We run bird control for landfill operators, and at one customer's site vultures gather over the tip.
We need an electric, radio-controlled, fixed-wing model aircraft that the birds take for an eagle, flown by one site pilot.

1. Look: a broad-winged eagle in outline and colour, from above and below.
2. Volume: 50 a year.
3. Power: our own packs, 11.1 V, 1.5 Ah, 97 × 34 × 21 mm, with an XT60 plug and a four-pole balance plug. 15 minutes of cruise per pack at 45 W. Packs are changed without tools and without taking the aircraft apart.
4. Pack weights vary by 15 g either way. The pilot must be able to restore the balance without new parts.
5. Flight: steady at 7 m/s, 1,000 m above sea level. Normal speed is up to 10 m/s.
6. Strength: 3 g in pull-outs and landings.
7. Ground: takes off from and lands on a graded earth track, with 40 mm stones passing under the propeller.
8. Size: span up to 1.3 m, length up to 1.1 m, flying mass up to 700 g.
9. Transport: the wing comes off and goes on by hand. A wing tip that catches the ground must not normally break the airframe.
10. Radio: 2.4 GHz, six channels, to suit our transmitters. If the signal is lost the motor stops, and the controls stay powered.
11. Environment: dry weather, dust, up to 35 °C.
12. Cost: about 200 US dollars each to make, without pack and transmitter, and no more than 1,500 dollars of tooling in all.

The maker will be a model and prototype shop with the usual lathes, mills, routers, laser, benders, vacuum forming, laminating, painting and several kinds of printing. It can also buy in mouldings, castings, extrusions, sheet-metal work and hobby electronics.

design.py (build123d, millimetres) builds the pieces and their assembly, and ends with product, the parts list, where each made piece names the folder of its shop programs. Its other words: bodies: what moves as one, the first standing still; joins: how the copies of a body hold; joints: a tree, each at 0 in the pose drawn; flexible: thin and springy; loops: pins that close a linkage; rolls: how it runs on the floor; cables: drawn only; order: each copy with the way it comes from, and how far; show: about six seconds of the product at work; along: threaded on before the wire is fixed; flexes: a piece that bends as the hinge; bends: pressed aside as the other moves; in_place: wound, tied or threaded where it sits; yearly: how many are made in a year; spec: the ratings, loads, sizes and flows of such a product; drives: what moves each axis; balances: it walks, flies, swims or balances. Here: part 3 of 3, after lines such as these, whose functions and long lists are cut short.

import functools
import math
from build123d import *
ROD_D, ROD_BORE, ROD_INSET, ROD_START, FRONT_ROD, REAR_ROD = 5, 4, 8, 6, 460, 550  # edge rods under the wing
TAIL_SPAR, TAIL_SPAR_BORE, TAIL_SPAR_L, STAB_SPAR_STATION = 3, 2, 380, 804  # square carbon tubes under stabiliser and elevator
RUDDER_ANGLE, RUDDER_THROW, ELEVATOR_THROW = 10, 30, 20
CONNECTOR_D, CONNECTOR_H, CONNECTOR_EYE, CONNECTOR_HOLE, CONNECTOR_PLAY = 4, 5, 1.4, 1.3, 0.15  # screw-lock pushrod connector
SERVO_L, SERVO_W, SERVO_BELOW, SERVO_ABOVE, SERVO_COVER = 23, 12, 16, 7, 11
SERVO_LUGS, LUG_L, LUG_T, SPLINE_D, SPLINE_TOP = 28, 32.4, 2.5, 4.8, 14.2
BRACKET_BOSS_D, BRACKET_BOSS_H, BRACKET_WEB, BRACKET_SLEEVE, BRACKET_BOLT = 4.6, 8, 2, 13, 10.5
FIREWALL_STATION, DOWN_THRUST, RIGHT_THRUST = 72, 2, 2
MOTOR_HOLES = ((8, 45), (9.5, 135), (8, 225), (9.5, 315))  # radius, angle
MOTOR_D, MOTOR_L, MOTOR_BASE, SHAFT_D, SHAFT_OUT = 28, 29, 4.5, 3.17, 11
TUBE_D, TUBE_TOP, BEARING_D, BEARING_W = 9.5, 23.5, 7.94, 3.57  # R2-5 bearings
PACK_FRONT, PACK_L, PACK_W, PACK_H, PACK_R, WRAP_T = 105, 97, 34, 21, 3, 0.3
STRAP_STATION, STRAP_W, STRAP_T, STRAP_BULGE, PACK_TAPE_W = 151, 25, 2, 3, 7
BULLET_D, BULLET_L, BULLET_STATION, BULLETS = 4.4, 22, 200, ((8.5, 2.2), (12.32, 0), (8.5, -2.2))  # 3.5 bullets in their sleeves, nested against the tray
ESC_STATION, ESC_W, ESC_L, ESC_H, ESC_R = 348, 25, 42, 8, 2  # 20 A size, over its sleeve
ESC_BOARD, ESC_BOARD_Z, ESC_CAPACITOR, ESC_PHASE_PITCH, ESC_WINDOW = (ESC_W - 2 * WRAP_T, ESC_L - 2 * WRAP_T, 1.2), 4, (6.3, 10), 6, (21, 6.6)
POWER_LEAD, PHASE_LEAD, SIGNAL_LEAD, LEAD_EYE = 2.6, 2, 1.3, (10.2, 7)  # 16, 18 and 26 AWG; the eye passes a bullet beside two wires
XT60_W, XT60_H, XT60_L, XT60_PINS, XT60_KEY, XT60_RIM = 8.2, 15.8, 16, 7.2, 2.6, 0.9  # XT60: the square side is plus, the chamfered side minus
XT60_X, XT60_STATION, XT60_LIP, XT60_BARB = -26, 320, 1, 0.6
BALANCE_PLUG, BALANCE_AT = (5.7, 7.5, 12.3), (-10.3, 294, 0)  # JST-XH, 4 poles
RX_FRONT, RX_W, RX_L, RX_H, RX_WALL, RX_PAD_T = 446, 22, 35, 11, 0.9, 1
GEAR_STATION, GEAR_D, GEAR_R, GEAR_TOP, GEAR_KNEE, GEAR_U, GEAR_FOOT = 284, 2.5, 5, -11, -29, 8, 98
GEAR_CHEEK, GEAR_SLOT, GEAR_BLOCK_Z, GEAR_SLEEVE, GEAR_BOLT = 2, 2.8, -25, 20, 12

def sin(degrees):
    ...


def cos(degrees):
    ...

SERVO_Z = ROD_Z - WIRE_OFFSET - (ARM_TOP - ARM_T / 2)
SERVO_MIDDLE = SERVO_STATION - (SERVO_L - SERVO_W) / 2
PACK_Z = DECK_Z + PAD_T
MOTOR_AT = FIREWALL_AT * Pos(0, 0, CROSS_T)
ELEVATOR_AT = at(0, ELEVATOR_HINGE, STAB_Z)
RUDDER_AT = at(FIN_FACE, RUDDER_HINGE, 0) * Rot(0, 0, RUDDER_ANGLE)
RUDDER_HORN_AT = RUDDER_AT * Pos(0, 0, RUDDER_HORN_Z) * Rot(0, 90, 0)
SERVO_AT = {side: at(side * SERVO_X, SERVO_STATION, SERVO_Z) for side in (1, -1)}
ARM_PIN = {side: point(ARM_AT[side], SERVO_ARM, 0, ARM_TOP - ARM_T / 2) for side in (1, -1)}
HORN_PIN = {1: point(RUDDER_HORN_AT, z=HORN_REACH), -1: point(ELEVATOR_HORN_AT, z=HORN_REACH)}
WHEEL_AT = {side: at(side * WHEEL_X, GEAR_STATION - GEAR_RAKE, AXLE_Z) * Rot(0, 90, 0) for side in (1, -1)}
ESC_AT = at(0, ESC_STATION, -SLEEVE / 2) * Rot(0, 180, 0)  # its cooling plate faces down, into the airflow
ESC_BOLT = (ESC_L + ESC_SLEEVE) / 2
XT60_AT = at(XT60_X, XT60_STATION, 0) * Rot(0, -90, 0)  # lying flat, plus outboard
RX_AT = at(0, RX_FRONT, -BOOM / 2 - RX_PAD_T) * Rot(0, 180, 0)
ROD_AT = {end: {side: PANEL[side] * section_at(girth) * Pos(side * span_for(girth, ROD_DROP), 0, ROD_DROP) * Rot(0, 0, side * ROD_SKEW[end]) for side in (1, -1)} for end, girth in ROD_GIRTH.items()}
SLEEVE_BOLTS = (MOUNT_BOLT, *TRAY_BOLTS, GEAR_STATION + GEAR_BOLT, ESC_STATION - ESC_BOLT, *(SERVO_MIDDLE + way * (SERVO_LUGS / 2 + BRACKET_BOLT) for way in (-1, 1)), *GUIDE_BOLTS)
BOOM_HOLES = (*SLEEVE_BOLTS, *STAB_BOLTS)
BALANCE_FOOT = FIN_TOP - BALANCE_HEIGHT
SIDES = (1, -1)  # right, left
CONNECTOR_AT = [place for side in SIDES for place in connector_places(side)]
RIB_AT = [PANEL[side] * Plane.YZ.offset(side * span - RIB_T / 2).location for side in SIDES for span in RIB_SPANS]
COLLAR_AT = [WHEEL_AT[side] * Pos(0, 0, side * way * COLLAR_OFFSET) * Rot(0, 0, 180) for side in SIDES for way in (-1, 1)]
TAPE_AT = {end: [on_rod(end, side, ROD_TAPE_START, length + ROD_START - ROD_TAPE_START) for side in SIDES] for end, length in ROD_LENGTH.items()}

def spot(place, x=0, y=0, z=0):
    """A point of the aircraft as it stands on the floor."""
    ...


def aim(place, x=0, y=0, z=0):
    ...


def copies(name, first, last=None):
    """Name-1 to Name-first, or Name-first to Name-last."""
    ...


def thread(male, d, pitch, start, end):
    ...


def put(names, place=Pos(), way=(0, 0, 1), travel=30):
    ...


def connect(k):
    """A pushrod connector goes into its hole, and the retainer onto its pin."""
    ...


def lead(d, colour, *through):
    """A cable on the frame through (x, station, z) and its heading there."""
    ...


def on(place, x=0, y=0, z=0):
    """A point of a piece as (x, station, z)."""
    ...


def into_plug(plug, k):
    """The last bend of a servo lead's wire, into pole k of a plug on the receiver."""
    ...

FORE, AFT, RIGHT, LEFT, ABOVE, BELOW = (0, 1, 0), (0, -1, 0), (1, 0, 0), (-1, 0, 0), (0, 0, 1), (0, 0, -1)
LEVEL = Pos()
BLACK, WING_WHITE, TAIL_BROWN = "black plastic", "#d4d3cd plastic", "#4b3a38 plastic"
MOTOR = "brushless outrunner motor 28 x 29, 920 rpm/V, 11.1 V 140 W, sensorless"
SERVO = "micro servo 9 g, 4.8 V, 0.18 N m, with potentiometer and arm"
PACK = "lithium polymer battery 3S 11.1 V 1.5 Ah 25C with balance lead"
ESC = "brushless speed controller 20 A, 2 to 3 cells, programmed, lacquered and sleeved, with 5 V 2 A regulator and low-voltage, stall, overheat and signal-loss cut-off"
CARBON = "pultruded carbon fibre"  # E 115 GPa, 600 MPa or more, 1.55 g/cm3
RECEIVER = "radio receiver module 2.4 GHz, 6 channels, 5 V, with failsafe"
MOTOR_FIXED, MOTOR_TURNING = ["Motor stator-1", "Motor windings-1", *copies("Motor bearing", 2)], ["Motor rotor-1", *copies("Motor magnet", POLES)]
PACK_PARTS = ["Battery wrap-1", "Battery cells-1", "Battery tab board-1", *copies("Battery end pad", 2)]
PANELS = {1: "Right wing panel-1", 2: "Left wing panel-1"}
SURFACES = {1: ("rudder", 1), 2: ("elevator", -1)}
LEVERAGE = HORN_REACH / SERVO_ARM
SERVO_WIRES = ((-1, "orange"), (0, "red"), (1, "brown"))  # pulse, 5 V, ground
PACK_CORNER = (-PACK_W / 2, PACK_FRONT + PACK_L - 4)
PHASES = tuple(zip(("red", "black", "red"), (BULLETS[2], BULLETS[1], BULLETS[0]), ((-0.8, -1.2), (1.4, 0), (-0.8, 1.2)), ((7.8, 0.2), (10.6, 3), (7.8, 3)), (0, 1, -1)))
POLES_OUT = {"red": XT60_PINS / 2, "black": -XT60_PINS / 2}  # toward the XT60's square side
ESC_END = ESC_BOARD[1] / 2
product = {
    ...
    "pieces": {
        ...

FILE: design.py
        "Leading edge rod": {"bought": f"{CARBON} tube {ROD_D} x {ROD_BORE}, {FRONT_ROD} long", "material": "carbon fibre", "finish": BLACK, "grams": 5},
        "Trailing edge rod": {"bought": f"{CARBON} tube {ROD_D} x {ROD_BORE}, {REAR_ROD} long", "material": "carbon fibre", "finish": BLACK, "grams": 6},
        "Tail spar": {"bought": f"{CARBON} square tube {TAIL_SPAR} x {TAIL_SPAR}, bore {TAIL_SPAR_BORE}, {TAIL_SPAR_L} long", "material": "carbon fibre", "finish": BLACK, "grams": 3.4},
        "Speed controller": {"bought": ESC, "finish": "green plastic", "grams": 9},  # without its leads
        "Controller sleeve": {"bought": ESC, "material": "PVC", "finish": "#8c2a22 plastic", "grams": 1},
        # The motor reaches 11,590 rpm at most, with no load on a full pack
        "Propeller": {"bought": "wide-blade electric propeller 9 x 4.5 inch, right-hand, glass-filled nylon, rated 11,670 rpm", "material": "PA6-GF30", "finish": "#b5a988 plastic", "grams": 10},
        "Motor stator": {"bought": MOTOR, "finish": "aluminium", "grams": 20, "threads": [thread(False, 3, 0.5, (r * cos(a), r * sin(a), 0), (r * cos(a), r * sin(a), MOTOR_BASE)) for r, a in MOTOR_HOLES]},
        "Motor windings": {"bought": MOTOR, "material": "copper", "finish": "copper", "grams": 10},
        "Motor bearing": {"bought": MOTOR, "finish": "steel", "grams": 0.8},
        "Motor rotor": {"bought": MOTOR, "finish": "chrome", "grams": 16},
        "Motor magnet": {"bought": MOTOR, "finish": "nickel", "grams": 0.6},
        "Servo case": {"bought": SERVO, "finish": "#1c3fa8 plastic", "grams": 8.3},
        "Servo output": {"bought": SERVO, "material": "acetal (POM)", "finish": "white plastic", "grams": 0.5, "threads": [thread(False, 2, 0.4, (0, 0, SPLINE_TOP), (0, 0, SPLINE_TOP - 5))]},
        "Servo arm": {"bought": SERVO, "material": "PA6", "finish": "white plastic", "grams": 0.2},
        "Pushrod connector": {"bought": "screw-lock pushrod connector for 1.2 wire, pin 1.5", "material": "brass C360", "finish": "nickel", "grams": 0.45,
                              "threads": [thread(False, 2, 0.4, (0, 0, CONNECTOR_H), (0, 0, CONNECTOR_EYE))]},
        "Connector retainer": {"bought": "push-on retainer for a 1.5 pin", "material": "PA6", "finish": BLACK, "grams": 0.02},
        "Battery wrap": {"bought": PACK, "material": "PVC", "finish": "#1f4fc0 plastic", "grams": 4},
        "Battery cells": {"bought": PACK, "finish": "aluminium", "grams": 108},
        "Battery tab board": {"bought": PACK, "finish": "#b8962e plastic", "grams": 2},
        "Battery end pad": {"bought": PACK, "material": "foam", "finish": "#c9c9c6 plastic", "grams": 0.2},
        "Battery strap": {"bought": "hook-and-loop strap 25 mm", "material": "fabric", "finish": "black fabric", "grams": 2.5},
        "Battery tape": {"bought": "masking tape, torn to 7 mm", "material": "card", "finish": "#d6c79a plastic", "grams": 0.1, "flexible": True},
        "Receiver case": {"bought": RECEIVER, "material": "ABS", "finish": BLACK, "grams": 2.5},
        "Receiver board": {"bought": RECEIVER, "finish": "green plastic", "grams": 4},
        "Servo plug": {"bought": "servo plug, 3 poles, 2.54 pitch, keyed", "material": "PA6", "finish": BLACK, "grams": 0.4},
        "XT60 socket": {"bought": "XT60 connector, male, 30 A", "material": "PA6", "finish": "yellow plastic", "grams": 3.3},
        "XT60 plug": {"bought": "XT60 plug, female, 30 A", "material": "PA6", "finish": "yellow plastic", "grams": 3.4},
        "Balance plug": {"bought": "JST-XH plug, 4 poles", "material": "PA6", "finish": "white plastic", "grams": 0.4},
        "Bullet connector": {"bought": "bullet connector pair 3.5 mm, 40 A, in shrink sleeve", "finish": "#8c2a22 plastic", "grams": 1.2},
        "Cable tie": {"bought": "cable tie 2.5 x 100", "material": "PA6", "finish": BLACK, "grams": 0.2, "flexible": True},
        "Controller tie": {"bought": "cable tie 2.5 x 140", "material": "PA6", "finish": BLACK, "grams": 0.3, "flexible": True},
        "Lower wing band": {"bought": "rubber band no. 33, 89 x 3.2 x 1.1", "material": "rubber NR", "finish": "#c8905a rubber", "grams": 0.6},
        "Upper wing band": {"bought": "rubber band no. 33, 89 x 3.2 x 1.1", "material": "rubber NR", "finish": "#c8905a rubber", "grams": 0.6},
        "Leading edge tape": {"bought": "clear polyester tape 24 mm, 418 long", "material": "PET", "finish": "clear", "flexible": True},
        "Trailing edge tape": {"bought": "clear polyester tape 24 mm, 508 long", "material": "PET", "finish": "clear", "flexible": True},
        "Seam tape": {"bought": "clear polyester tape 25 mm", "material": "PET", "finish": "clear", "flexible": True},
        "Elevator hinge tape": {"bought": "hinge tape 19 mm, 442 long", "material": "PET", "finish": "#c01e28 plastic", "flexible": True},
        "Rudder hinge tape": {"bought": "hinge tape 19 mm, 124 long", "material": "PET", "finish": "#c01e28 plastic", "flexible": True},
        "Tyre": {"bought": "ORING 64x3"},
        "Bracket screw, thread lock": {"bought": "ISO7045 M2x16"},
        "Arm screw": {"bought": "ISO7045 M2x5"},
        "Nut": {"bought": "ISO4032 M2"},
        "Motor screw, thread lock": {"bought": "ISO7380 M3x6"},
        "Mount screw, thread lock": {"bought": "ISO7380 M3x8"},
        "Tapping screw": {"bought": "TAPPING 2.2x9.5"},
        "Set screw, thread lock": {"bought": "ISO4026 M2x3"},
    },
    "bodies": {
        "frame": ["Boom-1"],
        "propeller": [*MOTOR_TURNING, "Collet-1", "Drive washer-1", "Propeller-1", "Spinner nut-1"],
        "rudder": ["Rudder-1", "Control horn-1", "Horn backplate-1"],
        "elevator": ["Elevator-1", "Control horn-2", "Horn backplate-2", "Tail spar-2"],
        **{f"{name} servo arm": [f"Servo output-{k}", f"Servo arm-{k}", f"Arm screw-{k}"] for k, (name, _) in SURFACES.items()},
        **{f"{name} pushrod": [f"{name.title()} pushrod-1", *copies("Pushrod connector", 2 * k - 1, 2 * k), *copies("Connector retainer", 2 * k - 1, 2 * k),
                               *copies("Set screw, thread lock", 2 * k + 3, 2 * k + 4)] for k, (name, _) in SURFACES.items()},
        "right wheel": ["Wheel-1", "Tyre-1"],
        "left wheel": ["Wheel-2", "Tyre-2"],
    },
    "joins": [
        *[[f"{rod} edge rod-{k}", f"Dihedral joiner-{n}", "glue"] for n, rod in ((1, "Leading"), (2, "Trailing")) for k in PANELS],
        *[[f"{rod} edge tape-{k}", other, "glue"] for rod in ("Leading", "Trailing") for k, panel in PANELS.items() for other in (panel, f"{rod} edge rod-{k}")],
        *[[tape, panel, "glue"] for k, panel in PANELS.items() for tape in ("Seam tape-1", f"Leading edge cap-{k}", f"Trailing edge cap-{k}")],
        [*PANELS.values(), "glue"],  # foam-safe epoxy fills the root
        *[[rib, panel, "glue"] for k, panel in PANELS.items() for rib in copies("Wing rib", 2 * k - 1, 2 * k)],
        ["Front saddle-1", "Boom-1", "clamp"], ["Rear saddle-1", "Boom-1", "clamp"],
        ["Tail spar-1", "Stabiliser-1", "glue"], ["Tail spar-2", "Elevator-1", "glue"],
        *[[f"Connector retainer-{k}", f"Pushrod connector-{k}", "press"] for k in range(1, 5)],
        ["Dihedral joiner-1", "Front saddle-1", "rests"], ["Dihedral joiner-2", "Rear saddle-1", "rests"],  # the bands press them into the grooves
        *[[band, other, "tie"] for band in ("Lower wing band-1", "Upper wing band-1") for other in ("Front saddle-1", "Rear saddle-1", *PANELS.values())],
        ["Stabiliser-1", "Boom-1", "glue"], ["Stabiliser-1", "Skid plate-1", "glue"], ["Fin-1", "Boom-1", "glue"], ["Fin-1", "Stabiliser-1", "glue"], ["Tail skid-1", "Skid plate-1", "glue"],
        ["Elevator hinge tape-1", "Stabiliser-1", "glue"], ["Elevator hinge tape-1", "Elevator-1", "glue"], ["Rudder hinge tape-1", "Fin-1", "glue"], ["Rudder hinge tape-1", "Rudder-1", "glue"],
        *[[f"Control horn-{k}", other, "glue"] for k, (name, _) in SURFACES.items() for other in (f"{name.title()}-1", f"Horn backplate-{k}")],
        ["Battery pad-1", "Battery tray-1", "glue"], ["Battery tape-1", "Battery wrap-1", "glue"], ["Battery strap-1", "Battery wrap-1", "tie"], ["Battery strap-1", "Boom-1", "tie"],  # hook and loop
        ["Receiver pad-1", "Boom-1", "glue"], ["Receiver pad-1", "Receiver case-1", "glue"],  # double-sided tape
        *[[plug, "Receiver board-1", "press"] for plug in copies("Servo plug", 3)],  # held by their sprung contacts
        ["XT60 plug-1", "XT60 socket-1", "press"],  # held by its sprung contacts
        ["XT60 socket-1", "Controller tray-1", "snap"], ["Balance plug-1", "Gear bracket-1", "snap"],
        ["Controller sleeve-1", "Controller tray-1", "glue"],  # double-sided tape
        *[["Controller tie-1", other, "tie"] for other in ("Boom-1", "Controller sleeve-1")],
        *[["Cable tie-1", other, "tie"] for other in ("Battery tray-1", *copies("Bullet connector", 3))],
        ["Tyre-1", "Wheel-1", "snap"], ["Tyre-2", "Wheel-2", "snap"],  # stretched into the rim's groove
        ["Battery tab board-1", "Battery cells-1", "solder"], *[[pad, "Battery wrap-1", "glue"] for pad in copies("Battery end pad", 2)],
        ["Collet-1", "Motor rotor-1", "clamp"],  # no screw across the slit: the spinner nut draws the slit cone into the drive washer
    ],
    "joints": [
        {"name": "propeller", "type": "hinge", "on": "frame", "moves": "propeller", "at": spot(MOTOR_AT, z=TUBE_TOP / 2), "axis": aim(MOTOR_AT, z=1)},
        {"name": "elevator", "type": "hinge", "on": "frame", "moves": "elevator", "at": spot(ELEVATOR_AT), "axis": aim(LEVEL, *LEFT), "range": [-ELEVATOR_THROW, ELEVATOR_THROW],
         "flexes": "Elevator hinge tape-1"},
        {"name": "rudder", "type": "hinge", "on": "frame", "moves": "rudder", "at": spot(RUDDER_AT, z=BALANCE_FOOT / 2), "axis": aim(LEVEL, *ABOVE),
         "range": [-RUDDER_THROW - RUDDER_ANGLE, RUDDER_THROW - RUDDER_ANGLE], "flexes": "Rudder hinge tape-1"},
        *[{"name": f"{name} servo", "type": "hinge", "on": "frame", "moves": f"{name} servo arm", "at": spot(SERVO_AT[side], z=SERVO_COVER), "axis": aim(LEVEL, *ABOVE)} for name, side in SURFACES.values()],
        {"name": "rudder pushrod", "type": "hinge", "on": "rudder servo arm", "moves": "rudder pushrod", "at": spot(Pos(ARM_PIN[1])), "axis": aim(LEVEL, *ABOVE)},
        {"name": "elevator pushrod", "type": "ball", "on": "elevator servo arm", "moves": "elevator pushrod", "at": spot(Pos(ARM_PIN[-1])), "axis": aim(LEVEL, *ABOVE)},
        *[{"name": name, "type": "hinge", "on": "frame", "moves": name, "at": spot(WHEEL_AT[side]), "axis": aim(LEVEL, *LEFT)} for name, side in (("right wheel", 1), ("left wheel", -1))],
    ],
    "loops": [
        {"between": ["rudder pushrod", "rudder"], "at": spot(Pos(HORN_PIN[1])), "axis": aim(LEVEL, *ABOVE)},
        {"between": ["elevator pushrod", "elevator"], "type": "ball", "at": spot(Pos(HORN_PIN[-1])), "axis": aim(LEVEL, *RIGHT)},
    ],
    "bends": [*[[f"{name.title()} pushrod-1", guide] for name, _ in SURFACES.values() for guide in ("Rear saddle-1", "Pushrod guide-1")], ["Elevator pushrod-1", "Skid plate-1"]],
    "drives": [
        {"joint": "propeller", "by": ["Motor stator-1", "Motor rotor-1"], "rated": 0.1, "peak": 0.13, "speed": 51000},
        *[{"joint": name, "by": [f"Servo case-{k}", f"Servo output-{k}"], "rated": round(0.06 * LEVERAGE, 2), "peak": round(0.18 * LEVERAGE, 2), "speed": round(500 / LEVERAGE)} for k, (name, _) in SURFACES.items()],
    ],
    "balances": True,
    "rolls": {"along": [0, 1, 0], "wheels": [["right wheel", "Tyre-1"], ["left wheel", "Tyre-2"]]},

    # 11.1 V, 13 A peak: battery, XT60 (the isolator), 20 A speed controller. As in all such aircraft there is no fuse, and the pack has no protection of its own.
    # Three phases, 13 A peak: speed controller's bridge, bullets, motor. The controller senses the rotor from the back voltage.
    # 5 V, 2 A: speed controller's regulator, fed straight from the pack, throttle lead, receiver; from there to each servo (0.7 A stalled), which reads its own potentiometer.
    # Stop: the controller arms only at closed throttle. It cuts the motor on a stall, on overheating, at 9.9 V and when the signal is lost; the 5 V stay on, and the aircraft glides in under control.
    "cables": [
        *[lead(POWER_LEAD, colour, ((*PACK_CORNER, PACK_Z + z), LEFT), ((-58, 199 - out, PACK_Z + z_loop), LEFT), ((-102 - out, 228, z_turn), AFT), ((-62 - out, 275 + out, z_turn - 7), (1, -0.7, 0)),
               (on(XT60_AT, 0, XT60_L / 2 + XT60_LIP, POLES_OUT[colour]), AFT)) for colour, z, z_loop, z_turn, out in (("red", 8, 13, 10.5, 3), ("black", 14, 10, 13.5, 0))],
        lead(SIGNAL_LEAD, "brown", ((*PACK_CORNER, PACK_Z + 4), LEFT), ((-55, 202, PACK_Z + 5), (-1, -0.2, 0)), ((-92, 230, 10), AFT), ((-45, 268, 2), (1, -0.3, 0)),
             ((BALANCE_AT[0], BALANCE_AT[1] - BALANCE_PLUG[1] / 2, BALANCE_AT[2]), AFT)),
        *[lead(POWER_LEAD, colour, (on(XT60_AT, 0, -XT60_L, POLES_OUT[colour]), AFT), ((XT60_X - POLES_OUT[colour], ESC_STATION + ESC_END + 2, -7), AFT), ((-17, ESC_STATION + ESC_END + loop, -10), RIGHT),
               (on(ESC_AT, x, -ESC_END, ESC_BOARD_Z), FORE)) for colour, x, loop in (("red", 5.5, 16), ("black", 9, 11))],
        *[cable for colour, bullet, eye, run, way in PHASES for cable in (
            lead(PHASE_LEAD, colour, (on(ESC_AT, -way * ESC_PHASE_PITCH, ESC_END, ESC_BOARD_Z), FORE), ((5 + 4 * way, ESC_STATION - ESC_BOLT - 4, -13), (0.7, 1, 0)),
                 ((LEAD_EYE[0] + eye[0], GEAR_STATION + GEAR_BOLT, eye[1]), FORE), ((LEAD_EYE[0] + 2 + eye[0], GEAR_STATION - 6, eye[1] - 3), (0, 1, -0.5)),
                 ((LEAD_EYE[0] + 2 + eye[0], 260, eye[1] - 15), (-0.2, 1, -0.2)), ((6.5 + eye[0], 236, eye[1] - 13), (0.2, 1, 0.3)), ((bullet[0], BULLET_STATION + BULLET_L / 2, bullet[1]), FORE)),
            lead(PHASE_LEAD, colour, ((bullet[0], BULLET_STATION - BULLET_L / 2, bullet[1]), FORE), ((run[0], STRAP_STATION + STRAP_W / 2 - 1, run[1]), FORE), ((run[0], PACK_FRONT + 12, run[1]), FORE),
                 ((10 + 2.4 * way, 94, -12), (0, 1, -0.8)), ((3 + 2.4 * way, FIREWALL_STATION + 3.5, -24), FORE), (on(MOTOR_AT, 2.4 * way, MOTOR_D / 2 - 0.3, MOTOR_BASE / 2 + 0.5), ABOVE)))],
        *[lead(SIGNAL_LEAD, colour, (on(ESC_AT, k * SIGNAL_LEAD - 7, -ESC_END, ESC_BOARD_Z), AFT),
               *[((-k * SIGNAL_LEAD, SERVO_MIDDLE + way * (LUG_L / 2 + BRACKET_WEB), SERVO_Z - 1), AFT) for way in (-1, 1)],  # through both servo brackets
               *into_plug(1, k)) for k, colour in SERVO_WIRES],
        *[lead(SIGNAL_LEAD, colour, (on(SERVO_AT[side], -k * SIGNAL_LEAD, -SERVO_W / 2, 3 - SERVO_BELOW), AFT), *into_plug(1 + side, k)) for side in SIDES for k, colour in SERVO_WIRES],
        *[lead(1.1, "grey", (on(RX_AT, side * 6, -RX_L, RX_H / 2), AFT), ((-side * 18, RX_FRONT + RX_L + 9, -11), (-side, 0, 0)), ((-side * 70, RX_FRONT + RX_L + 7, -9), (-side, 0, 0))) for side in SIDES],  # aerials
    ],
    "order": [
        {"put": ["Boom-1"]},
        {"group": "gear", "steps": [{"put": ["Gear bracket-1"]}, put("Gear legs-1", way=BELOW), put("Tapping screw-5", way=FORE, travel=15)]},
        *[put(name, way=FORE, travel=420) for name in ("Servo bracket-1", "Controller tray-1", "@gear", "Front saddle-1", "Battery tray-1")],
        *[put(name, way=AFT, travel=480) for name in ("Servo bracket-2", "Rear saddle-1", "Pushrod guide-1")],
        {"group": "motor", "steps": [
            {"put": MOTOR_FIXED + MOTOR_TURNING},
            put("Cross plate-1", MOTOR_AT, BELOW),
            put(copies("Motor screw, thread lock", 4), MOTOR_AT, BELOW),
            put("Motor mount-1", MOTOR_AT, BELOW),
            put(copies("Mount screw, thread lock", 4), MOTOR_AT, BELOW, 40)]},
        put("@motor", way=FORE, travel=40),
        put(copies("Nut", len(SLEEVE_BOLTS)), way=BELOW),
        put(copies("Bracket screw, thread lock", len(SLEEVE_BOLTS))),
        put(copies("Nut", len(BOOM_HOLES) + 1, len(BOOM_HOLES) + 2), way=RIGHT, travel=8),
        put(copies("Bracket screw, thread lock", len(BOOM_HOLES) + 1, len(BOOM_HOLES) + 2), way=LEFT),
        {"group": "stabiliser", "steps": [{"put": ["Stabiliser-1"]}, put("Tail spar-1", way=BELOW)]},
        put("@stabiliser", way=BELOW),
        {"group": "skid", "steps": [{"put": ["Skid plate-1"]}, put("Tail skid-1", way=BELOW)]},
        put("@skid", way=BELOW),
        put(copies("Nut", len(SLEEVE_BOLTS) + 1, len(BOOM_HOLES)), way=BELOW, travel=8),
        put(copies("Bracket screw, thread lock", len(SLEEVE_BOLTS) + 1, len(BOOM_HOLES))),
        put("Fin-1", way=RIGHT),
        {"group": "elevator", "steps": [{"put": ["Elevator-1"]}, put("Control horn-2", way=BELOW), put("Horn backplate-2"), put("Tail spar-2", way=BELOW),
                                        *connect(4), put("Elevator hinge tape-1", way=BELOW, travel=5)]},
        put("@elevator", way=BELOW),
        {"group": "rudder", "steps": [{"put": ["Rudder-1"]}, put("Control horn-1", RUDDER_HORN_AT), put("Horn backplate-1", RUDDER_HORN_AT, BELOW),
                                      *connect(2), put("Rudder hinge tape-1", way=RIGHT, travel=5)]},
        put("@rudder", way=RIGHT),
        *[step for k, way in ((1, RIGHT), (2, LEFT)) for step in (
            put(f"Wheel collar-{2 * k - 1}", way=way),
            {"group": f"wheel {k}", "steps": [{"put": [f"Wheel-{k}"]}, put(f"Tyre-{k}", way=way)]},
            put(f"@wheel {k}", way=way),
            put(f"Wheel collar-{2 * k}", way=way))],
        put(copies("Set screw, thread lock", 4), travel=10),
        put(["Servo case-1", "Servo output-1", "Servo arm-1"], way=RIGHT),
        put(["Servo case-2", "Servo output-2", "Servo arm-2"], way=LEFT),
        put(copies("Tapping screw", 4)),
        put(copies("Arm screw", 2)),
        *connect(1),
        *connect(3),
        # Each rod goes forward through its eyes and the servo's connector, then back into the horn's; the screws are set with servo and surface at neutral
        {"put": ["Rudder pushrod-1", "Elevator pushrod-1"], "in_place": "threaded"},
        *[put(f"Set screw, thread lock-{k}", place, travel=10) for k, place in enumerate(CONNECTOR_AT, len(COLLAR_AT) + 1)],
        put(["Speed controller-1", "Controller sleeve-1"], way=BELOW),
        {"put": ["Controller tie-1"], "in_place": "tied"},
        put("XT60 socket-1", way=LEFT),
        *[put(f"Bullet connector-{k}", way=RIGHT) for k in (1, 3, 2)],
        {"put": ["Cable tie-1"], "in_place": "tied"},
        put("Receiver pad-1", way=BELOW),
        put(["Receiver case-1", "Receiver board-1"], way=BELOW),
        put(copies("Servo plug", 3), way=BELOW),
        put("Battery pad-1"),
        {"group": "battery", "steps": [{"put": PACK_PARTS}, {"put": ["Battery tape-1"], "in_place": "wound"}]},
        put("@battery"),
        {"put": ["Battery strap-1"], "in_place": "wound"},
        put("Balance plug-1", way=LEFT, travel=9),
        put("XT60 plug-1", way=FORE, travel=15),
        {"group": "wing", "steps": [
            {"put": ["Right wing panel-1"]},
            put("Left wing panel-1", way=LEFT),
            put("Seam tape-1"),
            put(copies("Leading edge cap", 2), way=(0, 1, 1)),
            put(copies("Trailing edge cap", 2), way=(0, -1, 1)),
            put(copies("Wing rib", len(RIB_AT)), way=BELOW),
            *[step for n, rod, end in ((1, "Leading", "front"), (2, "Trailing", "rear")) for step in (
                {"group": f"{rod} spar", "steps": [{"put": [f"Dihedral joiner-{n}"]}, put(f"{rod} edge rod-1", ROD_AT[end][1], RIGHT, 50), put(f"{rod} edge rod-2", ROD_AT[end][-1], LEFT, 50)]},
                put(f"@{rod} spar", way=BELOW),
                *[put(f"{rod} edge tape-{k}", TAPE_AT[end][k - 1], BELOW, 10) for k in PANELS])]]},
        put("@wing", travel=60),
        {"put": ["Lower wing band-1"], "in_place": "tied"},
        {"put": ["Upper wing band-1"], "in_place": "tied"},
        *[put(name, MOTOR_AT, travel=40) for name in ("Collet-1", "Drive washer-1", "Propeller-1", "Spinner nut-1")],
    ],
    "show": [
        {"move": {"rudder": -RUDDER_THROW - RUDDER_ANGLE, "elevator": -ELEVATOR_THROW}, "seconds": 1},
        {"move": {"rudder": RUDDER_THROW - RUDDER_ANGLE, "elevator": ELEVATOR_THROW, "propeller": 360}, "seconds": 1.2},
        {"move": {"rudder": -RUDDER_ANGLE, "elevator": 0, "propeller": 1440, "roll": 80}, "seconds": 1.3},
        {"move": {"elevator": ELEVATOR_THROW / 2, "propeller": 5040, "roll": 600}, "seconds": 2.5, "steady": True},
    ],
    "spec": {"size": [1170, 990, None], "grams": 600, "volts": 11.1, "watts": 45, "run_hours": 0.25},  # size and mass are estimates; watts in cruise
}
